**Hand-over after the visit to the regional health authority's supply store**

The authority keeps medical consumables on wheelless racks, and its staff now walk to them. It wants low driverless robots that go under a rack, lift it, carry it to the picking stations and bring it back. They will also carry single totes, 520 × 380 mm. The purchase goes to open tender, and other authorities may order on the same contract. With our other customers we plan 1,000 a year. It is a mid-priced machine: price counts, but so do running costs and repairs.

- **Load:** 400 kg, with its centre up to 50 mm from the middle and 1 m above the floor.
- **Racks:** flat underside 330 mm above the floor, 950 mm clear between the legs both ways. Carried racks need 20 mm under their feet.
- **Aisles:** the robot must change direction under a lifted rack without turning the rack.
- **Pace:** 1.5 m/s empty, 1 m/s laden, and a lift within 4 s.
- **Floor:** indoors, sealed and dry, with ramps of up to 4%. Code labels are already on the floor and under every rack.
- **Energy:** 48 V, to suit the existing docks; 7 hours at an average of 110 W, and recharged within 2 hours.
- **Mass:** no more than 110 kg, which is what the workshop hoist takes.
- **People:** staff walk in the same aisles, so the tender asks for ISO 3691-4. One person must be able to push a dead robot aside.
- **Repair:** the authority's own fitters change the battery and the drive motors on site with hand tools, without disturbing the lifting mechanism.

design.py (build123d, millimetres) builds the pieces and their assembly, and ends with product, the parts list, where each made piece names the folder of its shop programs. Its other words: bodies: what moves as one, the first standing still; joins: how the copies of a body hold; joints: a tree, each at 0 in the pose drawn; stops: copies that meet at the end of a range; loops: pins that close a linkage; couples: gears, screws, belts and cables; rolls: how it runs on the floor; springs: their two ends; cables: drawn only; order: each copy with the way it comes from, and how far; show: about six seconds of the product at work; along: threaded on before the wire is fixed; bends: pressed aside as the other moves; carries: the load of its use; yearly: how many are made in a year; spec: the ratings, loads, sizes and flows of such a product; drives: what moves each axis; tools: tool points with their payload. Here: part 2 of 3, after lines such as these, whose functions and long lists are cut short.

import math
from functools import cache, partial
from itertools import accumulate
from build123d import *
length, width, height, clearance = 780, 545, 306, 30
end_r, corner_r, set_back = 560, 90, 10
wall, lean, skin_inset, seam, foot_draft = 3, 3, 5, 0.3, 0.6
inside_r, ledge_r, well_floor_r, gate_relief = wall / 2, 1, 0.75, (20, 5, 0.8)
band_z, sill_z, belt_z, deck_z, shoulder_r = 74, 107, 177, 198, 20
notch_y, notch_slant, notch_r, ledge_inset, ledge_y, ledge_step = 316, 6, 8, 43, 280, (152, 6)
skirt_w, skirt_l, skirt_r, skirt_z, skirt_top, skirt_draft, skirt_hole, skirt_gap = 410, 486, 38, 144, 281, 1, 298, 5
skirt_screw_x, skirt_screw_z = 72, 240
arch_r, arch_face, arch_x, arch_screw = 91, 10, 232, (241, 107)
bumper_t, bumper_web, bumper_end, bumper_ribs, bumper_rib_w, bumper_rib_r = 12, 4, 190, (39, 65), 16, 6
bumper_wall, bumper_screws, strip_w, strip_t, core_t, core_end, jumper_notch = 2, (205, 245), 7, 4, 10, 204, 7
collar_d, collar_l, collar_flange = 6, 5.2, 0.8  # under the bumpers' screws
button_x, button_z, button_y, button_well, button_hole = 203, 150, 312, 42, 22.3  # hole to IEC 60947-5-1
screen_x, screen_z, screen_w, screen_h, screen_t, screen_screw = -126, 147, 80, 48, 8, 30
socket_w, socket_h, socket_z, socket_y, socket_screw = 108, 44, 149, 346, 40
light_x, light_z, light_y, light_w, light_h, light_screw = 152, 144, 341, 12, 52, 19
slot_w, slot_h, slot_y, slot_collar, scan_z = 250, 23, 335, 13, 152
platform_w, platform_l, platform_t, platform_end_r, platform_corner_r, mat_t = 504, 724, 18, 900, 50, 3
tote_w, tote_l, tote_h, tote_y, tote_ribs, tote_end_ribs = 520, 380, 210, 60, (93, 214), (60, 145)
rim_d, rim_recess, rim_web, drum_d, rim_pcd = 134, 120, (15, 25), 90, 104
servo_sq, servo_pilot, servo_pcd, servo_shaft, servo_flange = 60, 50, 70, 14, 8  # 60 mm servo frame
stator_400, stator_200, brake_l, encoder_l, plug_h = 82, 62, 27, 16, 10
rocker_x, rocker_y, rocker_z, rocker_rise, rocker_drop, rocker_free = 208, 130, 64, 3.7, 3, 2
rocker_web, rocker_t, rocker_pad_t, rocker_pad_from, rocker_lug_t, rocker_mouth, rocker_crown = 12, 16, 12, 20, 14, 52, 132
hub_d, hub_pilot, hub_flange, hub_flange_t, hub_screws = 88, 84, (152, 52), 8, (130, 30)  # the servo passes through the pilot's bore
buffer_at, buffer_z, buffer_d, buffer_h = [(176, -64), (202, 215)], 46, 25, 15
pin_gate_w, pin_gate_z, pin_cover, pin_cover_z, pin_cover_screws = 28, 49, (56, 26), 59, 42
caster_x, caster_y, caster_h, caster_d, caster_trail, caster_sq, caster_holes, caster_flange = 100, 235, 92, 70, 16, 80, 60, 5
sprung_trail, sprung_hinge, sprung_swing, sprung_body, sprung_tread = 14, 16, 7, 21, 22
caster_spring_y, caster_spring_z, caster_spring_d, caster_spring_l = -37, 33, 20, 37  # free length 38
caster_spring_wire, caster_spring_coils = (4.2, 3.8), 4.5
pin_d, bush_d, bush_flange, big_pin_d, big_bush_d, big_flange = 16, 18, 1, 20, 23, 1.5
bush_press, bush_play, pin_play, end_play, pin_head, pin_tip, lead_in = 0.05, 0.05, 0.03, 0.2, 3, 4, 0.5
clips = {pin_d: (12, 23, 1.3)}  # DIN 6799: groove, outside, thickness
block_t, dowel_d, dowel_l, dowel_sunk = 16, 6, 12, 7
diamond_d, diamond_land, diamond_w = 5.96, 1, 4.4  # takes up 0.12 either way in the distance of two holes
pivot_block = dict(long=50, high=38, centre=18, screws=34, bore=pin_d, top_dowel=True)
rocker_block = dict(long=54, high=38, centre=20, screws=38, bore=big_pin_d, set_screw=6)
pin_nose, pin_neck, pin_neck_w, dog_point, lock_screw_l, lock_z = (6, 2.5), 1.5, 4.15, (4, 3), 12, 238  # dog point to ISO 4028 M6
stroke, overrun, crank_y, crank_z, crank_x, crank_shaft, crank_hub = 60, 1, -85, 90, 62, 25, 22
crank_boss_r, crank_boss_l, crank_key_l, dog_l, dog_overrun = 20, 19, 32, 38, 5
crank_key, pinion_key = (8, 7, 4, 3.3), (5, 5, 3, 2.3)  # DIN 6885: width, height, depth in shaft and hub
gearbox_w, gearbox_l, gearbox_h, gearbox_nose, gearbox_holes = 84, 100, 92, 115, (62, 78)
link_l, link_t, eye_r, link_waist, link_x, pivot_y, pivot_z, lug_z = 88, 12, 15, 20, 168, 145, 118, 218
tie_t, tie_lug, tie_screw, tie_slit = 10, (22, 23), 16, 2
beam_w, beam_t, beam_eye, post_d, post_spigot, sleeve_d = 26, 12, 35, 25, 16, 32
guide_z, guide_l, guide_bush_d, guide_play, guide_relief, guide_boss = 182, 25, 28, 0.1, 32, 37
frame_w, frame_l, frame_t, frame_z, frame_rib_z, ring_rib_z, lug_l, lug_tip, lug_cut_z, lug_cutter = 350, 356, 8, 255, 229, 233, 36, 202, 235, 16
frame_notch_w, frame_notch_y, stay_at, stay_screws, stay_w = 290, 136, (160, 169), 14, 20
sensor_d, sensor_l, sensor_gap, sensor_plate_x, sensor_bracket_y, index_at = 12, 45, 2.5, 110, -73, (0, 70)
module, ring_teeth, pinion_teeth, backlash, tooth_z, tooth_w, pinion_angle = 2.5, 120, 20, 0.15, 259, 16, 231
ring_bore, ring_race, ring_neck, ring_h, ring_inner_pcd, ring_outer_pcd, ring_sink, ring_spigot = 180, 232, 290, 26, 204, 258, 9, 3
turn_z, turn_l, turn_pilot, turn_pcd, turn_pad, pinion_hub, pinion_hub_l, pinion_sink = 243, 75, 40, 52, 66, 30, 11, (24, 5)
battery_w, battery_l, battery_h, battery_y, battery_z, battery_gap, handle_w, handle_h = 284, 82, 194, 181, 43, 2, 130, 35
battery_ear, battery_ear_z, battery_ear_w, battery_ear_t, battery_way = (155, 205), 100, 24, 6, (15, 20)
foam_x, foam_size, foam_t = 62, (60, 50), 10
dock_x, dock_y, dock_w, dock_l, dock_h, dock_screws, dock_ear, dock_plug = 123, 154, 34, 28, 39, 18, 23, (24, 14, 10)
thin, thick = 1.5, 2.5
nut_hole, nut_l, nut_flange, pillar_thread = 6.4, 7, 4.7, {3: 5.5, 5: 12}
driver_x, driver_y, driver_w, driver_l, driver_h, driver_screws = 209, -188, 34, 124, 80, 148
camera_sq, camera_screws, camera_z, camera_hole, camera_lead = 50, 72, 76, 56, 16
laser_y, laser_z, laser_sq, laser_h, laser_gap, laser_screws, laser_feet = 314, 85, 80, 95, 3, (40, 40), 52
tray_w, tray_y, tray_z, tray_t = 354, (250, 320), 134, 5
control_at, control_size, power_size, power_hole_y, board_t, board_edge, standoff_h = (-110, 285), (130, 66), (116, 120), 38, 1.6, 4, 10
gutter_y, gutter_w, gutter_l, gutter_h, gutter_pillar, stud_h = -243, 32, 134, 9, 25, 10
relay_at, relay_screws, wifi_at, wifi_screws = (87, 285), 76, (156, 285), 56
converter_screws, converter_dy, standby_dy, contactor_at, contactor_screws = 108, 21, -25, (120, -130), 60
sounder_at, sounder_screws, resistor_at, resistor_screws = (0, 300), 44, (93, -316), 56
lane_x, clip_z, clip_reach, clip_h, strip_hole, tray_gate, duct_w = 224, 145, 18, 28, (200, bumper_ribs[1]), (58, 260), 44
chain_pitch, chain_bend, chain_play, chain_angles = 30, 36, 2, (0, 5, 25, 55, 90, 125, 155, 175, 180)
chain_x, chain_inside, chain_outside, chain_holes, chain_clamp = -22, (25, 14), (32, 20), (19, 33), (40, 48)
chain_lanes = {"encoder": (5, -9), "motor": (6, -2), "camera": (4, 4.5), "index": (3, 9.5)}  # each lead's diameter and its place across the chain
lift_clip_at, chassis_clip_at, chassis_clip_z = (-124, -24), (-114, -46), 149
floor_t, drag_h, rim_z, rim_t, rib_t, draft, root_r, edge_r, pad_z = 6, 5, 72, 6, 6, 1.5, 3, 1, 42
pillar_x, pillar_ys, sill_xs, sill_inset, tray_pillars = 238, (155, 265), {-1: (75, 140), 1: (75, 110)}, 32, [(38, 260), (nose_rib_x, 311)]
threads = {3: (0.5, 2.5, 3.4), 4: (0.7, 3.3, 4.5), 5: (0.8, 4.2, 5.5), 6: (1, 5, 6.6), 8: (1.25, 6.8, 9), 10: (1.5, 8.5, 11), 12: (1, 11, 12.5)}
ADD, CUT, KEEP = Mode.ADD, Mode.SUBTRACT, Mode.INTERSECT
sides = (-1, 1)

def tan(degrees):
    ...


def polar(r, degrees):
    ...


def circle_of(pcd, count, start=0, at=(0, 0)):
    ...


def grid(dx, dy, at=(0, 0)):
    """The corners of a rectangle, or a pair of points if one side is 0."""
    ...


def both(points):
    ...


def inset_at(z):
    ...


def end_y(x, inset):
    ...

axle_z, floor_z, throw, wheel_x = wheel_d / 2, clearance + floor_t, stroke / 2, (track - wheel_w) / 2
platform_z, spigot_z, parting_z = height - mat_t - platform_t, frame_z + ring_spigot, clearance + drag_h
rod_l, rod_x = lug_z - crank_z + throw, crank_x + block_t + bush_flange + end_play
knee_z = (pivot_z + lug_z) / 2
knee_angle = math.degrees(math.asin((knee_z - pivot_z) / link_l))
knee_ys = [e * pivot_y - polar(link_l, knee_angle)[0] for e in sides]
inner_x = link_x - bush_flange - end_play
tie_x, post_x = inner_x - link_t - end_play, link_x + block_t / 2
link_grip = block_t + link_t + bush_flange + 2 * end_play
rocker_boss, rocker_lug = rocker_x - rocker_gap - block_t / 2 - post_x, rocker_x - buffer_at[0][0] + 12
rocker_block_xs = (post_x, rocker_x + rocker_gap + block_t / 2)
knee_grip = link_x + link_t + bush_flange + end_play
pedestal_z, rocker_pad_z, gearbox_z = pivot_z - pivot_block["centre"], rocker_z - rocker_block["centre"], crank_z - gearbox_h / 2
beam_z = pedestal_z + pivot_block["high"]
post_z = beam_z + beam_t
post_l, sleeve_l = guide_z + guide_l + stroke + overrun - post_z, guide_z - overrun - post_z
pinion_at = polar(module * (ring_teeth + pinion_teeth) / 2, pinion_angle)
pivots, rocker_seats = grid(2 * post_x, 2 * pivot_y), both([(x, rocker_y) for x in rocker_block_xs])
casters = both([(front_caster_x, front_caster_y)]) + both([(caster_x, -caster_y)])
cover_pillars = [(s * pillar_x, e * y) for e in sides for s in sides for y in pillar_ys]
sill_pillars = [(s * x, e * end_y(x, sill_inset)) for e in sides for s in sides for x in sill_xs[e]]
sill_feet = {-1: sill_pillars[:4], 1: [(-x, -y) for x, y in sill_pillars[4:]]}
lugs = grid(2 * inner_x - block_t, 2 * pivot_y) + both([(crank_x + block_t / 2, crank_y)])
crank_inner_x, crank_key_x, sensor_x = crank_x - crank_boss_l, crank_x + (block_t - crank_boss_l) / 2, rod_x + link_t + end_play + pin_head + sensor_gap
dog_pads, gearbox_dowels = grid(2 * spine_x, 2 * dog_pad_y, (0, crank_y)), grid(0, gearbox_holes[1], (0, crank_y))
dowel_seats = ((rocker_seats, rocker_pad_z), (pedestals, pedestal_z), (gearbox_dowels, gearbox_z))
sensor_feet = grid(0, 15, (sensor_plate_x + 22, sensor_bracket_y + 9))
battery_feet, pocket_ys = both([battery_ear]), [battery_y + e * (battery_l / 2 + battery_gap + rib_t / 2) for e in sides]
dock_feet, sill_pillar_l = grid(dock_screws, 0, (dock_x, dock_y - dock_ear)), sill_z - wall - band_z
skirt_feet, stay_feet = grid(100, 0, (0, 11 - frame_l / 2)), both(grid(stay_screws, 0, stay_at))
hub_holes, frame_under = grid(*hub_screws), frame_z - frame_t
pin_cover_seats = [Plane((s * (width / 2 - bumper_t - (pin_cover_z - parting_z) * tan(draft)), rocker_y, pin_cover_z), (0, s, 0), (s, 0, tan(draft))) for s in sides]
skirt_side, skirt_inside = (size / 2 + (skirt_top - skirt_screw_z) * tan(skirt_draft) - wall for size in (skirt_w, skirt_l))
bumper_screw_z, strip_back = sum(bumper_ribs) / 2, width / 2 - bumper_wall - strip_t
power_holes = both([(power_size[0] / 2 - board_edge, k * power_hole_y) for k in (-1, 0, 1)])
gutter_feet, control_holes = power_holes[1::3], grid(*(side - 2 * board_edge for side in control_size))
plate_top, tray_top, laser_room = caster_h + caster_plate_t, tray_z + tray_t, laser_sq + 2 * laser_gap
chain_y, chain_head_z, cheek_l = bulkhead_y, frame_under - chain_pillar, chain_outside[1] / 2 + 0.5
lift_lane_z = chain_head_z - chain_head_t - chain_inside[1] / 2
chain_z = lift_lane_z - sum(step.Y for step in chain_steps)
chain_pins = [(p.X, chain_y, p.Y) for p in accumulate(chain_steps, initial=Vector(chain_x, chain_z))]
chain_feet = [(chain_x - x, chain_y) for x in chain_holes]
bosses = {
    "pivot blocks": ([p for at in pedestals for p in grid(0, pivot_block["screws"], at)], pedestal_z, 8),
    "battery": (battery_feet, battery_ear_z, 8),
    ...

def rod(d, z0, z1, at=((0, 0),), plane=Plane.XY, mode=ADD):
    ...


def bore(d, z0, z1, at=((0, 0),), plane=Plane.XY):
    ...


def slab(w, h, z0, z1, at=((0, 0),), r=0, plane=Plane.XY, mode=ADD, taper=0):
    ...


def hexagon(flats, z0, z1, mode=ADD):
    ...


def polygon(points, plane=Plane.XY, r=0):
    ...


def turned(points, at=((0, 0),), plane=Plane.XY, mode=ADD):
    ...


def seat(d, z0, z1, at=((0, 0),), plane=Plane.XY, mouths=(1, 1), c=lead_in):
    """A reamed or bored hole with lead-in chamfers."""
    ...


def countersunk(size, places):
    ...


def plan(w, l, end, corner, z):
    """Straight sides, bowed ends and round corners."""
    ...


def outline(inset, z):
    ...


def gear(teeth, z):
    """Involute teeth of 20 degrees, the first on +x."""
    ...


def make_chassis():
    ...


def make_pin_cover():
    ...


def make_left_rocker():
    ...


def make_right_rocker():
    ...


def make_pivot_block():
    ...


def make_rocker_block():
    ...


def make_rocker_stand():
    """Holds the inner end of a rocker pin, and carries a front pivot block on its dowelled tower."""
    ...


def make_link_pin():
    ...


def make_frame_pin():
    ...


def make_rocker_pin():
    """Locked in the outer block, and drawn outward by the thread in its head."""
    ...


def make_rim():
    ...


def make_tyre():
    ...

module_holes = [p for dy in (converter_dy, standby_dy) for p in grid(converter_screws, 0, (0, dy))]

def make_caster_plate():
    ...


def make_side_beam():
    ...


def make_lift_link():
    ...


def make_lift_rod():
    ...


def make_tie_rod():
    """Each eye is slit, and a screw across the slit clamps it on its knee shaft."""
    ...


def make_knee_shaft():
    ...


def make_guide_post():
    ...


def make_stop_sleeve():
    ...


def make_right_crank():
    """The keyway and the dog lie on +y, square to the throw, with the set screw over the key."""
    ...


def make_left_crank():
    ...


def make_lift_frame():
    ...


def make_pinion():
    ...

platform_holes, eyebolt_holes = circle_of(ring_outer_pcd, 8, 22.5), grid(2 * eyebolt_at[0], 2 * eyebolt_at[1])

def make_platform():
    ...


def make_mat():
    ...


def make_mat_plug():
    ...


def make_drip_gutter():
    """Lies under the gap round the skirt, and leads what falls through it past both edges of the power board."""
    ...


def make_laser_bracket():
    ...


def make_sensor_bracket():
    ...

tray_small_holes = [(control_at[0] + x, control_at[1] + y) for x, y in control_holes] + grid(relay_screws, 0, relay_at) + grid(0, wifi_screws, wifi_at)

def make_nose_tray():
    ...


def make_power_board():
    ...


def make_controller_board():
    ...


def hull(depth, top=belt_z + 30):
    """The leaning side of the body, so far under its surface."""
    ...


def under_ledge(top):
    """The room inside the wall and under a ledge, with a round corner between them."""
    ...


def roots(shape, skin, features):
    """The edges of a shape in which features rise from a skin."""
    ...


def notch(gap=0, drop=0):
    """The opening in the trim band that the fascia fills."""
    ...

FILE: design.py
def make_trim_band():
    outer, inner, opening, sill, under_sill = hull(0, belt_z), under_ledge(belt_z), notch(), hull(wall / 2, sill_z), under_ledge(sill_z)
    relief_w, relief_l, relief_depth = gate_relief
    open_top = hull(wall) & Solid.make_box(width, 200, 100, Plane((-width / 2, -ledge_y - 200, belt_z - 20)))
    with BuildPart() as ledge:
        add(sill)
        add(under_sill, mode=CUT)
        slab(width, 100, band_z, sill_z, [(0, -notch_y - notch_r - 50)], mode=KEEP)
        # The sill is cut back for the scanner and for the rockers' noses
        slab(laser_room, laser_room, band_z, sill_z, [(0, -laser_y)], 6, mode=CUT)
        slab(200, 2 * ledge_step[1], band_z, sill_z, both([(ledge_step[0] + 100, -notch_y - notch_r)]), 4, mode=CUT)
    with BuildPart() as part:
        add(outer)
        add(inner, mode=CUT)
        add(open_top, mode=CUT)
        add(opening, mode=CUT)
        add(ledge.part)
        extrude(outline(ledge_inset, band_z), height, mode=CUT)
        slab(width, length / 2, band_z, belt_z, [(0, -length / 4 - seam)], mode=KEEP)
        bore(2 * (arch_r + wall + 1), -width, width, [(0, band_z - 1)], Plane.YZ)
        bore(6, sill_z - wall, belt_z, cover_pillars[:4] + sorted({*sill_feet[-1], *sill_feet[1]}))
        # A pocket behind the sill's edge clears what is left of the fascia's gate
        slab(relief_w, relief_l, sill_z - relief_depth, sill_z, [(0, relief_l / 2 - end_y(0, inset_at(sill_z) + wall / 3))], 2, mode=CUT, taper=-lean)
    return part.part


def facing(x, y, z, turn=0):
    """A seat in the tail fascia, its z pointing outward."""
    return Plane(Pos(x, -y, z) * Rot(0, 0, turn) * Rot(90, 0, 0))


screen_turn = math.degrees(math.asin(screen_x / (end_r - inset_at(screen_z))))
screen_seat = facing(screen_x, end_y(screen_x, inset_at(screen_z) + screen_t + 1), screen_z, screen_turn)
socket_seat = facing(0, socket_y, socket_z)
button_seats = [facing(s * button_x, button_y, button_z) for s in sides]
light_seats = [facing(s * light_x, light_y, light_z) for s in sides]
# Recesses: seat, width, height, corner radius, holes in the floor as (diameter, places)
button_recesses = [(plane, button_well, button_well, 0, [(button_hole, [(0, 0)])]) for plane in button_seats]
rear_recesses = [
    button_recesses[0],
    (screen_seat, screen_w + 5, screen_h + 1, 3, [(4.5, grid(2 * screen_screw, 0)), (16, [(0, 0)])]),
    (socket_seat, socket_w, socket_h, 5, [(3.4, grid(2 * socket_screw, 0)), (20, [(0, 0)])]),
]
front_recesses = button_recesses + [(plane, light_w + 1, light_h + 1, 3, [(3.4, grid(0, 2 * light_screw)), (8, [(0, 0)])]) for plane in light_seats]
laser_slot = (facing(0, slot_y, scan_z), slot_w, slot_h, 8, [])


def recess(plane, w, h, r, depth):
    """A pocket drafted along y, or what lies so far under its surface."""
    with BuildPart() as part:
        for out, g in ((0, 2 * depth), (45, 2 * depth + 90 * tan(draft))):
            with BuildSketch(Plane(Pos(0, -out, 0) * plane.offset(-depth).location)):
                RectangleRounded(w + g, h + g, r + g / 2) if r else Circle((w + g) / 2)
        loft(ruled=True)
        fillet(part.faces().filter_by(plane).sort_by(Axis.Y)[-1].edges(), inside_r + depth)
    return part.part


def forked_foot(half_outline, screws):
    """A foot that tapers toward -x, slotted that way for screws on the y axis."""
    with BuildPart() as part:
        extrude(polygon([(x, s * y) for s in sides for x, y in half_outline[::s]]), 2 * wall)
        split(bisect_by=Plane((3, 0, wall), (0, 1, 0), (-tan(foot_draft), 0, 1)), keep=Keep.BOTTOM)
        for y in screws:
            extrude(polygon([(0, y - 3), (0, y + 3), (-20, y + 3.5), (-20, y - 3.5)]), 2 * wall, mode=CUT)
        bore(6, 0, 2 * wall, [(0, y) for y in screws])
    return part.part


def fascia(feet, recesses, windows=()):
    """A window is a recess without a floor; its wall is left as a stiffening collar."""
    outer, inner, opening = hull(0, belt_z - seam), hull(wall), notch(seam)
    pockets = [recess(*r[:4], 0) for r in (*recesses, *windows)]
    backs = [recess(*r[:4], wall) for r in recesses] + [recess(*r[:4], wall) - hull(slot_collar) for r in windows]
    middle, foot = hull(wall / 2, belt_z - seam), forked_foot([(-7, 9), (43, 10)], [0])
    backs += [Pos(x, y, sill_z) * Rot(0, 0, -90) * foot for x, y in feet]
    with BuildPart() as behind:
        add(backs)
        add(middle, mode=KEEP)
    with BuildPart() as part:
        add(outer)
        add(inner, mode=CUT)
        add(opening, mode=KEEP)
        add(behind.part)
        fillet(roots(part.part, inner, backs), inside_r)
        add(pockets, mode=CUT)
        for plane, *_, holes in recesses:
            for d, places in holes:
                for p in map(plane.offset(-wall / 2).from_local_coords, places):
                    bore(d, -p.Y - 6, -p.Y + 6, [(p.X, p.Z)], Plane.XZ)
    return part.part


def make_rear_fascia():
    return fascia(sill_feet[-1], rear_recesses)


def make_front_fascia():
    return fascia(sill_feet[1], front_recesses, [laser_slot])


arch_plane = Plane((width / 2 - skin_inset + seam, 0, band_z - 1), (0, 1, 0), (1, 0, tan(lean)))


def arch_liner(depth):
    """The drafted room over the wheel, as a profile along x."""
    return [(0, arch_x), (arch_r - 0.6 + depth, arch_x), (arch_r + 0.2 + depth, width / 2 + 4), (0, width / 2 + 4)]


def make_wheel_arch():
    # A flange on the trim band, a liner over the tyre and two feet
    centre, (x, y), root = [(0, band_z - 1)], arch_screw, arch_r + wall + 0.5
    feet = forked_foot([(arch_x - x, y + 8), (10, y + 9), (10, root), (30, root)], (-y, y))
    with BuildPart() as part:
        turned(arch_liner(wall), centre, Plane.YZ)
        add(Pos(x, 0, band_z) * feet)
        split(bisect_by=arch_plane.offset(1), keep=Keep.BOTTOM)
        turned([(0, 0), (arch_r + arch_face, 0), (arch_r + arch_face - 0.3, 1.5), (arch_r + arch_face - 2, wall), (0, wall)], plane=arch_plane)
        turned(arch_liner(0), centre, Plane.YZ, CUT)
        split(bisect_by=Plane.XY.offset(band_z))
    return part.part


def round_the_end(section, end):
    """A section drawn at the right side, carried round the tail along the body's outline."""
    cx = width / 2 - corner_r
    turn = math.degrees(math.acos(cx / (end_r - corner_r)))
    cy = length / 2 - end_r + polar(end_r - corner_r, turn)[1]
    corner, bow = Axis((cx, -cy, 0), (0, 0, -1)), Axis((0, end_r - length / 2, 0), (0, 0, -1))
    start = Pos(0, -cy, 0) * section.face()
    with BuildPart() as part:
        extrude(start, cy - end, dir=(0, 1, 0))
        revolve(start, corner, turn)
        revolve(start.rotate(corner, turn), bow, 90 - turn)
        mirror(about=Plane.YZ)
    return part.part


def rim_x(z):
    return width / 2 - bumper_t - abs(z - parting_z) * tan(draft)


def rib_sections(depth):
    """Both ribs of a bumper, so far under their surface; they reach back into the chassis."""
    reach = 2 * (bumper_t + set_back)
    with BuildSketch(Plane.XZ) as section:
        with Locations(*[(width / 2 - reach / 2, z) for z in bumper_ribs]):
            RectangleRounded(reach - 2 * depth, bumper_rib_w - 2 * depth, bumper_rib_r - depth)
    return section.sketch


def rim_room():
    with BuildPart() as part:
        extrude(outline(bumper_t, parting_z), band_z - parting_z, taper=draft)
        extrude(-outline(bumper_t, parting_z).face(), drag_h, taper=draft)
    return part.part


def bumper_moulding():
    """Two thin hollow ribs and the web between them; only their edges bear on the chassis at the ends, so a push goes through the contact strips."""
    web_x, web_h = width / 2 - bumper_t + bumper_web, bumper_ribs[1] - bumper_ribs[0]
    web = polygon([(x, z) for e, z in zip(sides, bumper_ribs) for x in (web_x, web_x - bumper_web - 1)[::e]], Plane.XZ)
    ribs, hollows = ([round_the_end(face, bumper_end) for face in rib_sections(depth).faces()] for depth in (0, bumper_wall))
    between, chassis = round_the_end(web, bumper_end), rim_room()
    with BuildPart() as part:
        add([*ribs, between])
        add([*hollows, chassis], mode=CUT)
        # A notch behind each end of the web, for the lead from strip to strip
        slab(2 * (web_x - bumper_wall), web_h, bumper_end, bumper_end + jumper_notch, [(0, bumper_screw_z)], plane=Plane.XZ, mode=CUT)
    return part.part


def make_bumper():
    moulding = bumper_moulding()
    with BuildPart() as part:
        add(moulding)
        bore(collar_d, -width, width, [(-y, bumper_screw_z) for y in bumper_screws], Plane.YZ)
    return part.part


def core_blank():
    inset = bumper_wall + strip_t
    with BuildSketch() as blank:
        add(plan(width - 2 * inset, length - 2 * inset, end_r - inset, corner_r - inset, 0))
        add(outline(width / 2 - rim_x(bumper_ribs[1]), 0), mode=CUT)
        with Locations((0, -core_end)):
            Rectangle(width, length, align=(Align.CENTER, Align.MAX), mode=KEEP)
    return blank.sketch


def make_bumper_core():
    """Soft foam that holds a contact strip against its rib's crown, and gives way once the strip has closed."""
    with BuildPart() as part:
        extrude(core_blank(), core_t)
    return part.part


def skirt_body(depth):
    grow = 2 * ((skirt_top - skirt_z + depth) * tan(skirt_draft) - depth)
    with BuildPart() as part:
        slab(skirt_w + grow, skirt_l + grow, skirt_z - depth, skirt_top - depth, r=skirt_r + grow / 2, taper=skirt_draft)
        fillet(part.edges().group_by(Axis.Z)[-1], 8 - depth)
    return part.part


skirt_seat_z = skirt_screw_z + wall * tan(skirt_draft)
skirt_seats = [Plane((s * skirt_screw_x, -skirt_inside - wall, skirt_seat_z), (1, 0, 0), (0, -1, tan(skirt_draft))) for s in sides]
skirt_seats += [Plane((s * (skirt_side + wall), stay_at[1], skirt_seat_z), (0, 1, 0), (s, 0, tan(skirt_draft))) for s in sides]


def skirt_shell():
    outer, inner = skirt_body(0), skirt_body(wall)
    with BuildPart() as part:
        add(outer)
        add(inner, mode=CUT)
        bore(skirt_hole, frame_z, height)
    return part.part


def make_skirt():
    shell = skirt_shell()
    with BuildPart() as part:
        add(shell)
        for plane in skirt_seats:
            bore(6, -5, 1, plane=plane)
    return part.part



servo_holes, shaft_l = circle_of(servo_pcd, 4, 45), 25
hub_body, hub_spindle, hub_face = wheel_x - rocker_x, 50, wheel_x + rim_web[0] - rocker_x
turn_shoulder = tooth_z - pinion_hub_l - turn_z
turn_tip = tooth_z + tooth_w - pinion_sink[1] - turn_z - 0.5
nose_plane = Plane((0, -gearbox_nose, 0), (0, 0, 1), (0, 1, 0))


def spigot(d, z0, z1):
    r, c = (d - pin_play) / 2, math.copysign(lead_in, z1 - z0)
    turned([(0, z0), (r, z0), (r, z1 - c), (r - lead_in, z1), (0, z1)])


def servo_body(z0, z1):
    slab(servo_sq, servo_sq, z0, z1)
    slab(24, 24, z0, z1, grid(servo_sq, servo_sq), 5, mode=CUT)


def make_stator(long):
    with BuildPart() as part:
        servo_body(-long, -servo_flange)
        slab(servo_sq, servo_sq, -servo_flange, 0, r=4)
        spigot(servo_pilot, 0, 3)
        bore(31, -long, -servo_flange)
        bore(servo_shaft + 0.1, -servo_flange, 3)
        bore(threads[5][2], -servo_flange, 0, servo_holes)
    return part.part


def make_rotor(long):
    with BuildPart() as part:
        rod(servo_shaft, -long - brake_l - 8, shaft_l)
        rod(30, 0.3 - long, -servo_flange - 0.3)
        slab(4, pinion_key[0], 9, shaft_l - 1, [(servo_shaft / 2, 0)])
    return part.part


def make_brake(long):
    with BuildPart() as part:
        servo_body(-long - brake_l, -long)
        slab(plug_h, 20, -long - brake_l + 4, -long - 4, [((servo_sq + plug_h) / 2, 0)])
        bore(servo_shaft + 0.1, -long - brake_l, -long)
    return part.part


def make_encoder(long):
    top = -long - brake_l
    with BuildPart() as part:
        rod(52, top - encoder_l, top)
        chamfer(part.edges().group_by(Axis.Z)[0], 1.5)
        slab(2 * plug_h, 14, top - encoder_l + 2, top - 2, [(servo_sq / 2, 0)])
        bore(servo_shaft + 1, top - 9, top)
    return part.part


def make_sun_shaft(reach):
    """A reducer's input, with the keyed hub for the servo's shaft."""
    with BuildPart() as part:
        rod(30, 8, 30)
        rod(16, 30, reach)
        seat(servo_shaft, 8, shaft_l + 0.2, mouths=(1, 0))
        slab(2 * pinion_key[3], pinion_key[0], 8, shaft_l, [(servo_shaft / 2, 0)], mode=CUT)
    return part.part


def make_hub_housing():
    """Carries the servo on its pilot, and is screwed to the rocker from outside."""
    with BuildPart() as part:
        rod(hub_d, 0, hub_body)
        slab(*hub_flange, 0, hub_flange_t, r=11)
        spigot(hub_pilot, 0, -rocker_t)
        rod(70, hub_body, hub_spindle)
        seat(servo_pilot, -rocker_t, 4 - rocker_t, mouths=(1, 0))
        bore(31, -rocker_t, hub_spindle)
        bore(5, -rocker_t, 14 - rocker_t, servo_holes)
        bore(threads[8][2], 0, hub_flange_t, hub_holes)
    return part.part


def make_hub_drum():
    with BuildPart() as part:
        rod(rim_recess - 4, hub_body + 0.3, hub_face)
        spigot(drum_d, hub_face, hub_spindle + 7)
        bore(70.1, hub_body, hub_spindle + 0.3)
        bore(6, hub_face - 13, hub_face, circle_of(rim_pcd, 8))
        # The sunk screw heads of its end cap
        for d, depth, mode in ((8, 4, CUT), (7, 4, ADD), (3, 2, CUT)):
            rod(d, hub_spindle + 7 - depth, hub_spindle + 7, circle_of(drum_d - 16, 6), mode=mode)
    return part.part


def make_lift_housing():
    with BuildPart() as part:
        slab(gearbox_w, gearbox_l, -gearbox_h / 2, gearbox_h / 2, r=6)
        rod(58, 14, gearbox_nose - gearbox_l / 2, plane=nose_plane)
        slab(servo_sq, servo_sq, 0, 14, r=4, plane=nose_plane)
        bore(servo_pilot, 0, 4, plane=nose_plane)
        bore(31, 0, gearbox_nose - 10, plane=nose_plane)
        bore(5, 0, 14, servo_holes, nose_plane)
        bore(30.1, -gearbox_w, gearbox_w, plane=Plane.YZ)
        bore(threads[8][2], -gearbox_h, gearbox_h, grid(*gearbox_holes))
        bore(15, gearbox_h / 2 - 5, gearbox_h, grid(*gearbox_holes))
        seat(dowel_d, -gearbox_h / 2, 6 - gearbox_h / 2, grid(0, gearbox_holes[1]), mouths=(1, 0))
    return part.part


def make_lift_shaft():
    end, (key_w, _, sunk, _) = crank_x + block_t, crank_key
    with BuildPart() as part:
        rod(crank_shaft - pin_play, -end, end, plane=Plane.YZ)
        chamfer(part.edges().filter_by(GeomType.CIRCLE), lead_in)
        rod(30, -crank_inner_x, crank_inner_x, plane=Plane.YZ)
        slab(crank_key_l, sunk, -key_w / 2, key_w / 2, grid(2 * crank_key_x, 0, (0, (crank_shaft - sunk) / 2)), mode=CUT)
    return part.part


def make_turn_housing():
    with BuildPart() as part:
        rod(servo_sq - 1, 14 - turn_l, 0)
        slab(servo_sq, servo_sq, -turn_l, 14 - turn_l, r=4)
        spigot(turn_pilot, 0, 3)
        bore(servo_pilot, -turn_l, 4 - turn_l)
        bore(31, -turn_l, -30)
        bore(17.1, -30, 3)
        bore(5, -turn_l, 14 - turn_l, servo_holes)
        bore(5, -11, 0, circle_of(turn_pcd, 4, 45))
    return part.part


def make_turn_shaft():
    key_w, _, sunk, _ = pinion_key
    with BuildPart() as part:
        rod(17, -30, turn_shoulder)
        spigot(servo_shaft, turn_shoulder, turn_tip)
        slab(sunk, key_w, turn_shoulder + 2, turn_shoulder + 20, [((servo_shaft - sunk) / 2, 0)], mode=CUT)
        bore(5, turn_tip - 13, turn_tip)
    return part.part


def make_key(size, long):
    with BuildPart() as part:
        slab(size[1], size[0], 0, long, [(size[1] / 2, 0)])
    return part.part


def make_inner_ring():
    with BuildPart() as part:
        rod(ring_race, 0, ring_h)
        bore(ring_bore, 0, ring_h)
        bore(threads[8][2], 0, ring_h, circle_of(ring_inner_pcd, 12))
        bore(15, ring_h - ring_sink, ring_h, circle_of(ring_inner_pcd, 12))
    return part.part


def make_ring_gear():
    with BuildPart() as part:
        extrude(gear(ring_teeth, 0), tooth_w, dir=(0, 0, 1))
        rod(ring_neck, tooth_w, ring_h)
        bore(ring_race + 0.2, 0, ring_h)
        bore(8, ring_h - 20, ring_h, platform_holes)
    return part.part


def make_caster_head():
    with BuildPart() as part:
        slab(caster_sq, caster_sq, caster_h - caster_flange, caster_h, r=8)
        rod(62, caster_d + 10, caster_h - caster_flange)
        rod(20, caster_d + 5, caster_d + 10)
        bore(threads[8][2], 0, caster_h, grid(caster_holes, caster_holes))
    return part.part


def make_caster_fork():
    hub = (-caster_trail, caster_d / 2)
    with BuildPart() as part:
        rod(60, caster_d + 3, caster_d + 9.9)
        extrude(polygon([(-26, caster_d + 5), (26, caster_d + 5), (hub[0] + 11, hub[1] - 13), (hub[0] - 13, hub[1] - 13)], Plane.YZ), 3.5, both=True)
        bore(20.1, caster_d + 4.9, caster_h)
        bore(12.1, -4, 4, [hub], Plane.YZ)
    return part.part


def twin_wheels(trail, inner, outer):
    with BuildPart() as part:
        for s in sides:
            rod(caster_d, s * inner, s * outer, [(-trail, caster_d / 2)], Plane.YZ)
        fillet(part.edges().filter_by(GeomType.CIRCLE), 2.5)
        rod(12, -outer - 1, outer + 1, [(-trail, caster_d / 2)], Plane.YZ)
    return part.part


def make_caster_wheels():
    return twin_wheels(caster_trail, 3.8, 19)


arm_hinge, spring_seat, spring_top = (sprung_hinge, caster_d / 2), [(0, caster_spring_y)], caster_spring_z + caster_spring_l
arm_t, arm_low, arm_top, arm_nose, peg_d, peg_h = 10, 24, 44, sprung_hinge + 11, 9, 3


def make_sprung_fork():
    """The arm's nose stops under the roof of the slot when the wheels hang, and the pegs in the spring meet at the end of their travel."""
    peg_edge = Vector(caster_spring_y - peg_d / 2, caster_spring_z + peg_h) - Vector(arm_hinge)
    bump_z = arm_hinge[1] + peg_edge.rotate(Axis.Z, -sprung_swing).Y
    with BuildPart() as part:
        rod(60, caster_d + 6, caster_d + 9.9)
        slab(sprung_body, arm_nose - caster_spring_y, spring_top, caster_d + 7, [(0, (arm_nose + caster_spring_y) / 2)])
        rod(sprung_body, spring_top, caster_d + 7, spring_seat)
        rod(peg_d, bump_z, spring_top, spring_seat)
        slab(sprung_body, 2 * (arm_nose - sprung_hinge), arm_low, spring_top, [(0, sprung_hinge)])
        slot = [(0, 0), (arm_nose, 0), (arm_nose, arm_top), (sprung_hinge + 4, arm_top), (0, arm_top + 6)]
        extrude(polygon(slot, Plane.YZ), arm_t / 2 + 0.1, both=True, mode=CUT)
        rod(10, -sprung_body / 2, sprung_body / 2, [arm_hinge], Plane.YZ)
        bore(20.1, caster_d + 4.9, caster_h)
    return part.part


def make_sprung_arm():
    with BuildPart() as part:
        slab(arm_t, arm_nose + sprung_trail, arm_low + 2, arm_top, [(0, (arm_nose - sprung_trail) / 2)])
        rod(caster_d - 2 * arm_low, -sprung_body / 2, sprung_body / 2, [(-sprung_trail, caster_d / 2)], Plane.YZ)
        slab(sprung_body, -sprung_trail - caster_spring_y, arm_low, caster_spring_z, [(0, (caster_spring_y - sprung_trail) / 2)])
        rod(sprung_body, arm_low, caster_spring_z, spring_seat)
        rod(peg_d, caster_spring_z, caster_spring_z + peg_h, spring_seat)
        bore(10.1, -arm_t, arm_t, [arm_hinge], Plane.YZ)
        bore(12.1, -sprung_body, sprung_body, [(-sprung_trail, caster_d / 2)], Plane.YZ)
    return part.part


def make_die_spring():
    """Rectangular wire, with closed and ground ends."""
    (wide, high), r = caster_spring_wire, caster_spring_d / 2
    coil = Edge.make_helix((caster_spring_l - high - 0.4) / caster_spring_coils, caster_spring_l - high - 0.4, r - wide / 2, (0, 0, high / 2 + 0.2))
    with BuildPart() as part:
        with BuildSketch(Plane(coil @ 0, (1, 0, 0), (0, 1, 0))) as wire:
            Rectangle(wide - 0.2, high)
        sweep(wire.sketch, coil, is_frenet=True)
        for z in (0, caster_spring_l - high):
            turned([(r - wide, z), (r, z), (r, z + high), (r - wide, z + high)])
    return part.part


def make_sprung_wheels():
    return twin_wheels(sprung_trail, sprung_body / 2 + 0.3, sprung_body / 2 + 0.3 + sprung_tread)


def make_sleeve(inside, outside, long, flange, flange_d):
    """The flange lies under z = 0."""
    with BuildPart() as part:
        rod(outside, 0, long - flange)
        chamfer(part.edges().group_by(Axis.Z)[-1], 0.4)
        if flange:
            rod(flange_d, -flange, 0)
        bore(inside, -flange, long)
    return part.part


def make_bush(inside, outside, long, flange=0, play=bush_play):
    return make_sleeve(inside + play, outside + bush_press, long, flange, 1.5 * inside)


def make_clip(d):
    groove, outside, t = clips[d]
    with BuildPart() as part:
        rod(outside, 0, t)
        bore(groove, 0, t)
        extrude(polygon([(0, -0.42 * groove), (outside, -0.6 * groove), (outside, 0.6 * groove), (0, 0.42 * groove)]), t, mode=CUT)
    return part.part


def make_washer(inside, outside, t):
    with BuildPart() as part:
        rod(outside, 0, t)
        bore(inside, 0, t)
    return part.part


def make_dowel():
    with BuildPart() as part:
        rod(dowel_d + 0.01, 0, dowel_l)  # m6
        chamfer(part.edges().filter_by(GeomType.CIRCLE), 0.6)
    return part.part


def make_diamond_pin():
    """A dowel whose head bears only on two narrow lands, which lie along x."""
    shank, r = make_dowel(), diamond_d / 2
    with BuildPart() as part:
        add(shank)
        with BuildSketch(Plane.XY.offset(dowel_sunk)) as relief:
            Circle(dowel_d)
            add(polygon([(s * x, s * y) for s in sides for x, y in ((r, -diamond_land / 2), (r, diamond_land / 2), (0, diamond_w / 2))]) & Circle(r, mode=Mode.PRIVATE), mode=CUT)
        extrude(relief.sketch, dowel_l, mode=CUT)
    return part.part


@cache
def make_screw(standard):
    kind, size = standard.split(" M")
    d, long = map(int, size.split("x"))
    r, cap, key = d / 2, {3: 2.75, 4: 3.5, 5: 4.25, 6: 5, 8: 6.5, 10: 8}[d], {3: 2.5, 4: 3, 5: 4, 6: 5, 8: 6, 10: 8}[d]
    head, key = {
        "ISO4762": ([(r, 0), (cap, 0), (cap, 0.9 * d), (0.9 * cap, d)], key),
        "ISO7380": ([(r, 0), (0.95 * d, 0), (0.95 * d, 0.08 * d), (0.8 * d, 0.3 * d), (0.45 * d, 0.55 * d)], max(key - 1, 2.5)),
        "ISO10642": ([(r, -0.62 * d), (1.12 * d, 0)], key - 1),
        "ISO4026": ([(r, 0)], r),
    }[kind]
    top = head[-1][1]
    with BuildPart() as part:
        turned([(0, -long), (r - 0.5, -long), (r, 0.5 - long), *head, (0, top)])
        hexagon(key, top - 0.45 * d, top, CUT)
    return part.part


def make_lock_screw():
    with BuildPart() as part:
        rod(6, dog_point[1] - lock_screw_l, 0)
        rod(dog_point[0], -lock_screw_l, 0)
        hexagon(3, -3.5, 0, CUT)
    return part.part


def make_pillar(d, long):
    with BuildPart() as part:
        hexagon({3: 5.5, 5: 8}[d], 0, long)
        rod(d, -d - 3, 0)
        bore(d, long - pillar_thread[d], long)
    return part.part


def make_buffer():
    with BuildPart() as part:
        rod(buffer_d, 0, buffer_h)
        fillet(part.edges().group_by(Axis.Z)[-1], 1.5)
        rod(6, -10, 0)
    return part.part


def make_sensor():
    with BuildPart() as part:
        rod(sensor_d, -sensor_l, 0)
    return part.part


def make_sensor_nut():
    with BuildPart() as part:
        hexagon(17, 0, 4)
        bore(sensor_d, 0, 4)
    return part.part

def make_battery():
    """Stands upright and hangs on two ears. Its plug lies in a stepped corner, and mates as the pack is set down."""
    step, (plug_w, plug_l, plug_in), ear_z = pad_z + dock_h + battery_gap - battery_z, dock_plug, battery_ear_z - battery_z
    with BuildPart() as part:
        slab(battery_w, battery_l, 0, battery_h, [(0, battery_y)])
        fillet(part.edges(), 3)
        slab(dock_w + 8, dock_l + 8, 0, step, [(dock_x, dock_y)], mode=CUT)
        slab(plug_w, plug_l, step - battery_gap - plug_in, step, [(dock_x, dock_y)], 3)
        slab(handle_w, 2 * handle_h, -battery_y - 6, -battery_y + 6, [(0, battery_h)], 14, Plane.XZ)
        slab(handle_w - 16, handle_h - 7, -battery_y - 6, -battery_y + 6, [(0, battery_h + (handle_h - 7) / 2)], 7, Plane.XZ, CUT)
        slab(2 * battery_ear[0] + battery_ear_w, battery_ear_w, ear_z, ear_z + battery_ear_t, [(0, battery_ear[1])], 6)
        bore(threads[8][2], ear_z, ear_z + battery_ear_t, battery_feet)
    return part.part


def make_foam_pad():
    """Drawn as the battery squeezes it."""
    with BuildPart() as part:
        slab(*foam_size, 0, battery_z - floor_z + 0.3)
    return part.part


def make_battery_socket():
    plug_w, plug_l, plug_in = dock_plug
    with BuildPart() as part:
        slab(dock_w, dock_l, 0, dock_h, r=2)
        slab(dock_w, 24, 0, 3, [(0, 5 - dock_ear)], 2)
        slab(plug_w + 0.4, plug_l + 0.4, dock_h - plug_in, dock_h, r=3, mode=CUT)
        slab(plug_l + 5, plug_w + 5, -dock_h, 3 - dock_h, r=5, plane=Plane.YX, mode=CUT, taper=45)
        bore(threads[5][2], 0, 3, [(x - dock_x, y - dock_y) for x, y in dock_feet])
    return part.part


def make_driver():
    with BuildPart() as part:
        slab(driver_w, driver_screws + 14, 0, 3, r=4)
        slab(driver_w, driver_l, 3, driver_h)
        slab(10, 4, 8, driver_h, [(s * driver_w / 2, 9 * k) for s in sides for k in range(-5, 6)], mode=CUT)
        slab(22, driver_l + 10, 20, driver_h - 2)
        bore(threads[5][2], 0, 3, grid(0, driver_screws))
    return part.part


def make_module(w, l, h, screws, screw, r=2):
    """A cased unit on a flange with two ears."""
    with BuildPart() as part:
        slab(screws + 2.6 * screw, min(l, 24), 0, 3, r=2)
        slab(w, l, 0, h, r=r)
        chamfer(part.edges().group_by(Axis.Z)[-1], 1)
        bore(threads[screw][2], 0, 3, grid(screws, 0))
    return part.part


def make_wifi_client():
    case = make_module(44, 50, 14, wifi_screws, 3)
    with BuildPart() as part:
        add(case)
        bore(6, 7, 14, grid(0, 36))
    return part.part


def make_antenna():
    with BuildPart() as part:
        turned([(0, -6), (3, -6), (3, 0), (5, 0), (4, 34), (2.5, 36), (0, 36)])
    return part.part


def make_camera():
    case = make_module(camera_sq, camera_sq, 20, camera_screws, 5, 6)
    with BuildPart() as part:
        add(case)
        turned([(14, 20), (22, 20), (21, 23), (15, 23)])  # LED ring
        rod(14, 20, 26)
        rod(10, -6, 0)
    return part.part


def make_laser():
    with BuildPart() as part:
        slab(laser_sq, laser_sq, 0, 50, r=6)
        turned([(0, 50), (31, 50), (37, 85), (39, 85), (39, laser_h - 2), (37, laser_h), (0, laser_h)])
        bore(5, 0, 10, grid(*laser_screws))
    return part.part


def make_button(head):
    with BuildPart() as part:
        turned([(0, -32), (10, -32), (10, -14), (11, -14), (11, 0), *head])
    return part.part


def make_main_switch():
    body = make_button(flush_head)
    with BuildPart() as part:
        add(body)
        rod(14, 6, 8)
        slab(2.4, 8, 8, 12)  # the key's blade and bow
        slab(19, 16, -2, 2, [(0, 19)], 5, Plane.YZ)
        bore(4, -2, 2, [(0, 22)], Plane.YZ)
    return part.part


def make_screen():
    with BuildPart() as part:
        slab(screen_w, screen_h, 0, screen_t, r=3)
        fillet(part.edges().group_by(Axis.Z)[0], inside_r)
        slab(screen_w - 8, screen_h - 8, screen_t - 0.8, screen_t, mode=CUT)
        rod(10, -8, 0)
        bore(3, 0, 6, grid(2 * screen_screw, 0))
    return part.part


def make_socket():
    with BuildPart() as part:
        slab(2 * socket_screw + 14, socket_h - 8, 0, 7, r=4)
        slab(60, socket_h - 12, 7, 16, r=6)
        rod(16, -10, 0)
        turned([(0, 2), (4, 2), (4, 8), (7, 8), (9, 16), (0, 16)], grid(30, 0), mode=CUT)
        bore(4, 9, 16, grid(0, 12))
        bore(3, 0, 6, grid(2 * socket_screw, 0))
    return part.part


def make_contact():
    with BuildPart() as part:
        turned([(0, 2), (4, 2), (4, 12), (3, 13), (0, 13)])
    return part.part


def make_light():
    with BuildPart() as part:
        slab(light_w, light_h, 0, 9, r=3)
        fillet(part.edges().group_by(Axis.Z)[-1], 2)
        fillet(part.edges().group_by(Axis.Z)[0], inside_r)
        rod(6, -6, 0)
        bore(3, 0, 6, grid(0, 2 * light_screw))
    return part.part


def chain_cheeks(pin, way):
    """The side plates that run one way from a pin: outer ones (+1) have holes, inner ones (-1) studs."""
    inner, outer, high = chain_inside[0] / 2, chain_outside[0] / 2, chain_outside[1]
    middle = (inner + outer) / 2
    for s in sides:
        z0, z1 = sorted(s * z for z in ((middle + 0.1, outer) if way > 0 else (inner, middle)))
        rod(high, z0, z1, [(pin, 0)])
        slab(cheek_l, high, z0, z1, [(pin + way * cheek_l / 2, 0)])
        rod(7.1 if way > 0 else 7, s * middle, s * outer, [(pin, 0)], mode=CUT if way > 0 else ADD)


def make_chain_link():
    with BuildPart() as part:
        slab(*chain_outside[::-1], cheek_l, chain_pitch - cheek_l, plane=Plane.YZ)
        slab(*chain_inside[::-1], cheek_l, chain_pitch - cheek_l, plane=Plane.YZ, mode=CUT)
        chain_cheeks(0, 1)
        chain_cheeks(chain_pitch, -1)
    return part.part


def make_chain_end(way, back):
    """An open trough whose back is screwed down, so far from the pin; the split clamp at its end grips each lead."""
    (wide, high), (clamp, end), holes = chain_inside, chain_clamp, [(way * x, 0) for x in chain_holes]
    with BuildPart() as part:
        slab(back + chain_outside[1] / 2, chain_outside[0], *sorted((way * cheek_l, way * end)), [((chain_outside[1] / 2 - back) / 2, 0)], plane=Plane.YZ)
        slab(2 * high, wide, *sorted((way * cheek_l, way * clamp)), [(high / 2, 0)], plane=Plane.YZ, mode=CUT)
        for d, dy in chain_lanes.values():
            bore(d, way * clamp, way * end, [(0, -dy)], Plane.YZ)
        chain_cheeks(0, way)
        if way > 0:
            bore(5, high / 2, back, holes, Plane.XZ)
        else:
            countersunk(5, [Location((x, -high / 2, 0), (-90, 0, 0)) for x, _ in holes])
    return part.part


def make_harness_clip():
    """Grips a pillar and cradles the leads that run past it."""
    with BuildPart() as part:
        slab(19, 10, 0, clip_h, [(-clip_reach, 0)])
        slab(16, 10, 1.5, clip_h - 1.5, [(-clip_reach, 0)], mode=CUT)
        slab(3, 10, clip_h - 2, clip_h, [(-clip_reach - 4, 0)], mode=CUT)
        slab(13, 11, 8, 20, [(-2.5, 0)], 1)
        hexagon(7.94, 8, 20, CUT)
        slab(5, 6, 8, 20, [(4.5, 0)], mode=CUT)
    return part.part


def make_contact_strip():
    with BuildSketch(Plane.XZ) as section:
        with Locations((width / 2 - bumper_wall - strip_t / 2, 0)):
            RectangleRounded(strip_t, strip_w, 1.5)
    return round_the_end(section.sketch, bumper_end)


def make_tote():
    body_w, body_l, spread = tote_w - 26, tote_l - 26, -1
    with BuildPart() as part:
        slab(4, tote_l, 0, tote_h, both([(x, 0) for x in tote_ribs]))
        slab(tote_w, 4, 0, tote_h, [(0, s * y) for s in sides for y in tote_end_ribs])
        slab(tote_w, tote_l, 8, 12)
        slab(body_w + 14, body_l + 14, 8, tote_h, r=20, taper=spread, mode=KEEP)
        slab(body_w, body_l, 0, tote_h, r=14, taper=spread)
        slab(tote_w, tote_l, tote_h - 16, tote_h, r=26)
        fillet(part.edges().group_by(Axis.Z)[-1], 4)
        slab(body_w - 5, body_l - 5, 3, tote_h + 1, r=11.5, taper=spread, mode=CUT)
        slab(96, 26, -tote_w, tote_w, [(0, tote_h - 54)], 12, Plane.YZ, CUT)  # hand holes
    return part.part


# ---------------------------------------------------------------- places


def across(x, y, z, way=1, angle=0):
    """z along the x axis, and x at an angle above +y."""
    return Location(Plane((x, y, z), (0, *polar(1, angle)), (way, 0, 0)))


def edgewise(s, x, t, y, z, angle):
    """A flat piece of thickness t whose inner face is x from the middle, on side s."""
    return across(x if s > 0 else -x - t, y, z, 1, angle)


def on(places, z, frames=(Location(),), down=False):
    return [f * Location((x, y, z), (180 * down, 0, 0)) for f in frames for x, y in places]


ends = [Location(), Rot(0, 0, 180)]
wheel_servos = [across(s * (rocker_x - rocker_t), 0, axle_z, s, 90) for s in sides]
hubs = [across(s * rocker_x, 0, axle_z, s) for s in sides]
wheels = [across(s * wheel_x, 0, axle_z, s) for s in sides]
lift_drive, turn_drive = Pos(0, crank_y, crank_z), Pos(*pinion_at, turn_z)
big_servos, turn_servo = [*wheel_servos, lift_drive * nose_plane.location], turn_drive * Pos(0, 0, -turn_l) * Rot(0, 0, 90)
turn_output = turn_drive * Rot(0, 0, pinion_angle + 180 / pinion_teeth)
knees = [(s, e * pivot_y, y) for s in sides for e, y in zip(sides, knee_ys)]
lower_links = [across(s * inner_x, y, pivot_z, -s, 180 - knee_angle) for s, y, _ in knees]
upper_links = [across(s * link_x, y, lug_z, s, 180 + knee_angle) for s, y, _ in knees]
lift_rods = [across(s * rod_x, crank_y, crank_z - throw, s, 90) for s in sides]
crank_pins, rod_pins = ([across(s * (rod_x + link_t + end_play), crank_y, z, -s, 90) for s in sides] for z in (crank_z - throw, lug_z))
link_pins = [across(s * tie_x, y, pivot_z, s, -90) for s, y, _ in knees] + crank_pins
frame_pins = [across(s * (link_x + link_t + end_play), y, lug_z, -s, 90) for s, y, _ in knees] + rod_pins
dowels = [p for at, top in (*dowel_seats[:2], (gearbox_dowels[:1], gearbox_z), (pivots[1::2], pedestal_z)) for p in on(at, top - dowel_sunk)] + on(pivots, beam_z - dowel_l / 2)
rocker_pins = [across(s * (rocker_block_xs[1] + block_t / 2), rocker_y, rocker_z, -s, -90) for s in sides]
crank_sensors = [across(sensor_x, crank_y, crank_z + e * throw, -1) for e in sides]  # the crank pin's head passes across their faces
index_sensor = Pos(*index_at, platform_z - 8)
boards = [Pos(*casters[3], plate_top + standoff_h), Pos(*control_at, tray_top + standoff_h)]
wifi = Location((*wifi_at, tray_top), (0, 0, 90))
buttons = [button_seats[0].location, ends[1] * button_seats[0].location, ends[1] * button_seats[1].location]
lights = [ends[1] * plane.location for plane in light_seats]
chain = [Location(Plane(p, Vector(1, 0, 0).rotate(Axis.Y, -angle), (0, -1, 0))) for p, angle in zip(chain_pins, (*chain_angles, 180))]
turn_clips = [Location((*chassis_clip_at, chassis_clip_z - clip_h / 2)), Location((*lift_clip_at, lift_lane_z - clip_h / 2), (0, 0, 180))]
collars = [across(s * (width / 2 - bumper_t + bumper_web), e * y, bumper_screw_z, -s) for s in sides for e in sides for y in bumper_screws]
gutter_z = board_t + gutter_pillar
rib_places = [end * Pos(0, 0, z) for end in ends for z in bumper_ribs]
mushroom = [(19, 0), (19, 4), (11, 6), (11, 13), (16, 14), (16, 21), (13, 25), (7, 27), (0, 27.5)]
flush_head = [(14, 0), (14, 5), (12, 7), (10, 7), (10, 6), (0, 6)]

# Screws: standard and places. All carry a locking patch to DIN 267-28
screws = {
    "Servo screw": ("ISO4762 M5x20", on(servo_holes, -servo_flange, [*big_servos, turn_servo], True)),
    "Hub screw": ("ISO4762 M8x25", on(hub_holes, hub_flange_t, hubs)),
    "Rim screw": ("ISO4762 M6x20", on(circle_of(rim_pcd, 8), rim_web[1], wheels)),
    "Caster screw": ("ISO4762 M8x16", on(grid(caster_holes, caster_holes), caster_h - caster_flange, on(casters, 0), True)),
    "Rocker block screw": ("ISO4762 M8x50", on(bosses["rocker blocks"][0], rocker_pad_z + rocker_block["high"])),
    "Pin cover screw": ("ISO7380 M4x8", on(grid(pin_cover_screws, 0), thin, [plane.location for plane in pin_cover_seats])),
    "Caster plate screw": ("ISO4762 M8x25", on(bosses["caster plates"][0], plate_top)),
    "Lift reducer screw": ("ISO4762 M8x100", on(bosses["lift reducer"][0], gearbox_z + gearbox_h - 5)),
    "Crank set screw": ("ISO4026 M6x6", [lift_drive * Location((s * (crank_x + block_t / 2), crank_shaft / 2 + crank_key[1] - crank_key[2] + 6, 0), (-90, 0, 0)) for s in sides]),
    "Clamp screw": ("ISO4762 M5x20", [Location((s * (tie_x - tie_t / 2), y + e * tie_lug[0] / 2, knee_z + tie_screw), (-90 * e, 0, 0)) for s in sides for e, y in zip(sides, knee_ys)]),
    "Beam screw": ("ISO4762 M8x65", on([p for at in pivots for p in grid(0, pivot_block["screws"], at)], post_z)),
    "Post screw": ("ISO4762 M10x30", on(grid(2 * post_x, 0), beam_z - 4, down=True)),
    "Stop screw": ("ISO7380 M8x16", on(grid(2 * post_x, 0), post_z + post_l + 2)),
    "Ring screw": ("ISO4762 M8x30", on(circle_of(ring_inner_pcd, 12), frame_z + ring_h - ring_sink)),
    "Turn reducer screw": ("ISO7380 M5x20", on(circle_of(turn_pcd, 4, 45, pinion_at), frame_z)),
    "Pinion screw": ("ISO7380 M5x12", [turn_drive * Pos(0, 0, turn_tip + 2)]),
    "Frame screw": ("ISO4762 M5x10", on(grid(camera_screws, 0), spigot_z + 3) + on(skirt_feet + stay_feet, frame_z + thick)),
    "Skirt screw": ("ISO7380 M5x10", [plane.location for plane in skirt_seats]),
    "Platform screw": ("ISO10642 M8x35", on(platform_holes, platform_z + platform_t - 0.04)),
    "Index screw": ("ISO4762 M6x8", on([index_at], platform_z, down=True)),
    "Unit screw": ("ISO4762 M5x12", [p for k in ("drivers", "contactor", "sounder", "floor camera", "brake resistors", "battery socket") for p in on(bosses[k][0], bosses[k][1] + 3)]),
    "Battery screw": ("ISO4762 M8x20", on(battery_feet, battery_ear_z + battery_ear_t)),
    "Bracket screw": ("ISO4762 M5x12", on(sensor_feet + bosses["laser bracket"][0], pad_z + thick)),
    "Tray screw": ("ISO10642 M5x12", on(both(tray_pillars), tray_top)),
    "Chain screw": ("ISO10642 M5x16", on(chain_feet, chain_z - chain_inside[1] / 2)),
    "Chain head screw": ("ISO4762 M5x20", on(chain_feet, spigot_z)),
    "Laser screw": ("ISO4762 M5x10", on(grid(*laser_screws, (0, laser_y)), laser_z - thick, down=True)),
    "Board screw": ("ISO4762 M3x6", on([p for p in power_holes if p not in gutter_feet], board_t, boards[:1]) + on(gutter_feet, gutter_z + thin, boards[:1]) + on(control_holes, board_t, boards[1:])),
    "Module screw": ("ISO4762 M3x8", on(module_holes, 3, on(casters[2:3], plate_top)) + on(tray_small_holes[4:], tray_top + 3)),
    "Panel screw": ("ISO4762 M3x8", on(grid(2 * screen_screw, 0), -wall, [screen_seat.location], True) + on(grid(2 * socket_screw, 0), -wall, [socket_seat.location], True) + on(grid(0, 2 * light_screw), -wall, lights, True)),
    "Arch screw": ("ISO7380 M5x12", on(bosses["wheel arches"][0], band_z + wall)),
    "Bumper screw": ("ISO7380 M4x12", on([(0, 0)], -collar_flange, collars, True)),
    "Sill screw": ("ISO7380 M5x16", on(sill_pillars, sill_z + wall)),
    "Cover screw": ("ISO7380 M5x16", on(cover_pillars, belt_z + wall)),
}


def fitted(name):
    standard, places = screws[name]
    return [p * make_screw(standard) for p in places]


def each(places, piece):
    return [p * piece for p in places]


if __name__ == "__main__":
    lift_link, link_bush = make_lift_link(), make_bush(pin_d, bush_d, link_t, bush_flange)
    assembly = Compound(children=[
        Location() * make_chassis(),  # Chassis-1
        across(-rocker_x, 0, 0) * make_left_rocker(),  # Left rocker-1
        across(rocker_x, 0, 0, -1, 180) * make_right_rocker(),  # Right rocker-1
        *each([across(s * x, rocker_y, rocker_z, s * way) for s in sides for x, way in ((rocker_x, -1), (rocker_x - rocker_boss, 1))], make_bush(big_pin_d, big_bush_d, 11.5, big_flange)),  # Rocker bush
        *each(on(rocker_seats[::2], rocker_pad_z), make_rocker_stand()),  # Rocker stand
        *each(on(rocker_seats[1::2], rocker_pad_z), make_rocker_block()),  # Rocker block
        *each(rocker_pins, make_rocker_pin()),  # Rocker pin
        *each([plane.location for plane in pin_cover_seats], make_pin_cover()),  # Pin cover
        *each(dowels, make_dowel()),  # Dowel
        Pos(*gearbox_dowels[1], gearbox_z - dowel_sunk) * make_diamond_pin(),  # Diamond pin-1
        *each(on(both(buffer_at), buffer_z), make_buffer()),  # Buffer
        *each(big_servos, make_stator(stator_400)),  # Servo stator
        *each(big_servos, make_rotor(stator_400)),  # Servo rotor
        *each(big_servos, make_brake(stator_400)),  # Servo brake
        *each(big_servos, make_encoder(stator_400)),  # Servo encoder
        *each(hubs, make_hub_housing()),  # Hub reducer housing
        *each(wheel_servos, make_sun_shaft(rocker_t + hub_spindle - 0.5)),  # Hub reducer input
        *each(hubs, make_hub_drum()),  # Hub reducer drum
        *each(wheels, make_rim()),  # Rim
        *each(wheels, make_tyre()),  # Tyre
        *each(on(casters[2:], caster_h), make_caster_plate()),  # Caster plate
        *each(on(casters[:2], 0), make_caster_head()),  # Caster head
        *each(on(casters[:2], 0), make_caster_fork()),  # Caster fork
        *each(on(casters[:2], 0), make_caster_wheels()),  # Caster wheels
        *each(on(casters[2:], 0), make_caster_head()),  # Rear caster head
        *each(on(casters[2:], 0), make_sprung_fork()),  # Rear caster fork
        *each(on(casters[2:], 0), make_sprung_arm()),  # Rear caster arm
        *each(on(spring_seat, caster_spring_z, on(casters[2:], 0)), make_die_spring()),  # Rear caster spring
        *each(on(casters[2:], 0), make_sprung_wheels()),  # Rear caster wheels
        lift_drive * make_lift_housing(),  # Lift reducer housing-1
        big_servos[2] * make_sun_shaft(gearbox_nose - 15.2),  # Lift reducer input-1
        lift_drive * make_lift_shaft(),  # Lift reducer shaft-1
        *each([edgewise(s, crank_key_x - crank_key_l / 2, crank_key_l, crank_y + crank_shaft / 2 - crank_key[2], crank_z, 0) for s in sides], make_key(crank_key, crank_key_l)),  # Crank key
        across(-crank_x, crank_y, crank_z, 1, -90) * make_left_crank(),  # Left crank-1
        across(crank_x, crank_y, crank_z, 1, -90) * make_right_crank(),  # Right crank-1
        *each(lift_rods, make_lift_rod()),  # Lift rod
        *each(on(pivots, pedestal_z), make_pivot_block()),  # Pivot block
        *each(lower_links + upper_links, lift_link),  # Lift link
        *each(on([(0, 0), (link_l, 0)], 0, lower_links), link_bush),  # Link bush
        *each([p * q for p in upper_links for q in (Location(), Location((link_l, 0, link_t), (180, 0, 0)))], link_bush),  # Link bush
        *each(on([(0, 0), (rod_l, 0)], 0, lift_rods), link_bush),  # Link bush
        *each(link_pins, make_link_pin()),  # Link pin
        *each(frame_pins, make_frame_pin()),  # Frame pin
        *each([p for at, z in ((lugs, lug_z + pin_d / 2), (rocker_seats[1::2], rocker_z + big_pin_d / 2)) for p in on(at, z - pin_neck + lock_screw_l)], make_lock_screw()),  # Pin lock screw
        *each(on([(0, 0)], link_grip, link_pins) + [across(s * knee_grip, y, knee_z, s) for s, _, y in knees], make_clip(pin_d)),  # Link clip
        *each([across(0, y, knee_z) for y in knee_ys], make_knee_shaft()),  # Knee shaft
        *each([edgewise(s, tie_x - tie_t, tie_t, knee_ys[0], knee_z, 0) for s in sides], make_tie_rod()),  # Tie rod
        *each(on([(post_x, 0)], beam_z, ends[::-1]), make_side_beam()),  # Side beam
        *each(on(grid(2 * post_x, 0), post_z), make_guide_post()),  # Guide post
        *each(on(grid(2 * post_x, 0), post_z), make_stop_sleeve()),  # Stop sleeve
        *each(on(grid(2 * post_x, 0), beam_z - 4), make_washer(10.5, 28, 4)),  # Post washer
        *each(on(grid(2 * post_x, 0), post_z + post_l), make_washer(8.4, 30, 2)),  # Stop washer
        Location() * make_lift_frame(),  # Lift frame-1
        *each(on(grid(2 * post_x, 0), guide_z), make_bush(post_d, guide_bush_d, guide_l, play=guide_play)),  # Guide bush
        Pos(0, 0, frame_z) * make_inner_ring(),  # Slewing ring inner-1
        Pos(0, 0, tooth_z) * make_ring_gear(),  # Slewing ring gear-1
        turn_drive * make_turn_housing(),  # Turn reducer housing-1
        turn_servo * make_sun_shaft(turn_l - 30.2),  # Turn reducer input-1
        turn_output * make_turn_shaft(),  # Turn reducer shaft-1
        turn_servo * make_stator(stator_200),  # Turn stator-1
        turn_servo * make_rotor(stator_200),  # Turn rotor-1
        turn_servo * make_brake(stator_200),  # Turn brake-1
        turn_servo * make_encoder(stator_200),  # Turn encoder-1
        turn_output * Pos(servo_shaft / 2 - pinion_key[2], 0, turn_shoulder + 2) * make_key(pinion_key, 18),  # Pinion key-1
        turn_output * Pos(0, 0, tooth_z - turn_z) * make_pinion(),  # Pinion-1
        turn_drive * Pos(0, 0, turn_tip + 0.5) * make_washer(5.3, 20, 1.5),  # Pinion washer-1
        Pos(0, 0, platform_z) * make_platform(),  # Platform-1
        Pos(0, 0, height - mat_t) * make_mat(),  # Mat-1
        *each(on(platform_holes + eyebolt_holes, height - mat_t), make_mat_plug()),  # Mat plug
        Pos(0, tote_y, height) * make_tote(),  # Tote-1
        *each(on(both([(foam_x, battery_y)]), floor_z), make_foam_pad()),  # Foam pad
        Pos(0, 0, battery_z) * make_battery(),  # Battery-1
        Pos(dock_x, dock_y, pad_z) * make_battery_socket(),  # Battery socket-1
        *each(on(both([(driver_x, driver_y)]), pad_z), make_driver()),  # Servo driver
        *each(on(both([resistor_at]), pad_z), make_module(44, 24, 20, resistor_screws, 5)),  # Brake resistor
        Pos(*contactor_at, pad_z) * make_module(44, 44, 56, contactor_screws, 5, 14),  # Contactor-1
        Pos(-caster_x, converter_dy - caster_y, plate_top) * make_module(96, 48, 24, converter_screws, 3),  # Converter-1
        Pos(-caster_x, standby_dy - caster_y, plate_top) * make_module(96, 36, 30, converter_screws, 3),  # Standby battery-1
        Pos(*sounder_at, pad_z) * make_module(32, 32, 20, sounder_screws, 5, 15),  # Sounder-1
        boards[0] * make_power_board(),  # Power board-1
        boards[1] * make_controller_board(),  # Controller board-1
        *each(on(power_holes, -standoff_h, boards[:1]) + on(control_holes, -standoff_h, boards[1:]), make_pillar(3, standoff_h)),  # Standoff
        *each(on(gutter_feet, board_t, boards[:1]), make_pillar(3, gutter_pillar)),  # Gutter pillar
        boards[0] * Location((0, gutter_y + caster_y, gutter_z), (0, 0, 90)) * make_drip_gutter(),  # Drip gutter-1
        *each(on(both(tray_pillars), band_z) + on([lift_clip_at], frame_under, down=True), make_pillar(5, tray_z - band_z)),  # Tray pillar
        Pos(0, 0, tray_z) * make_nose_tray(),  # Nose tray-1
        Pos(*relay_at, tray_top) * make_module(66, 60, 23, relay_screws, 3),  # Safety relay-1
        wifi * make_wifi_client(),  # WiFi client-1
        *each(on(grid(0, 36), 14, [wifi]), make_antenna()),  # Antenna
        Pos(0, laser_y, pad_z) * make_laser_bracket(),  # Laser bracket-1
        Pos(0, laser_y, laser_z) * make_laser(),  # Laser scanner-1
        *each(on([(0, 0)], camera_z + 3, down=True) + on([(0, 0)], spigot_z), make_camera()),  # Code camera
        Pos(sensor_plate_x, sensor_bracket_y, pad_z) * make_sensor_bracket(),  # Sensor bracket-1
        *each([*crank_sensors, index_sensor], make_sensor()),  # Position sensor
        *each([p * Pos(0, 0, sensor_x - sensor_plate_x + z) for z in (-thick / 2 - 4, thick / 2) for p in crank_sensors] + on([index_at], spigot_z), make_sensor_nut()),  # Sensor nut
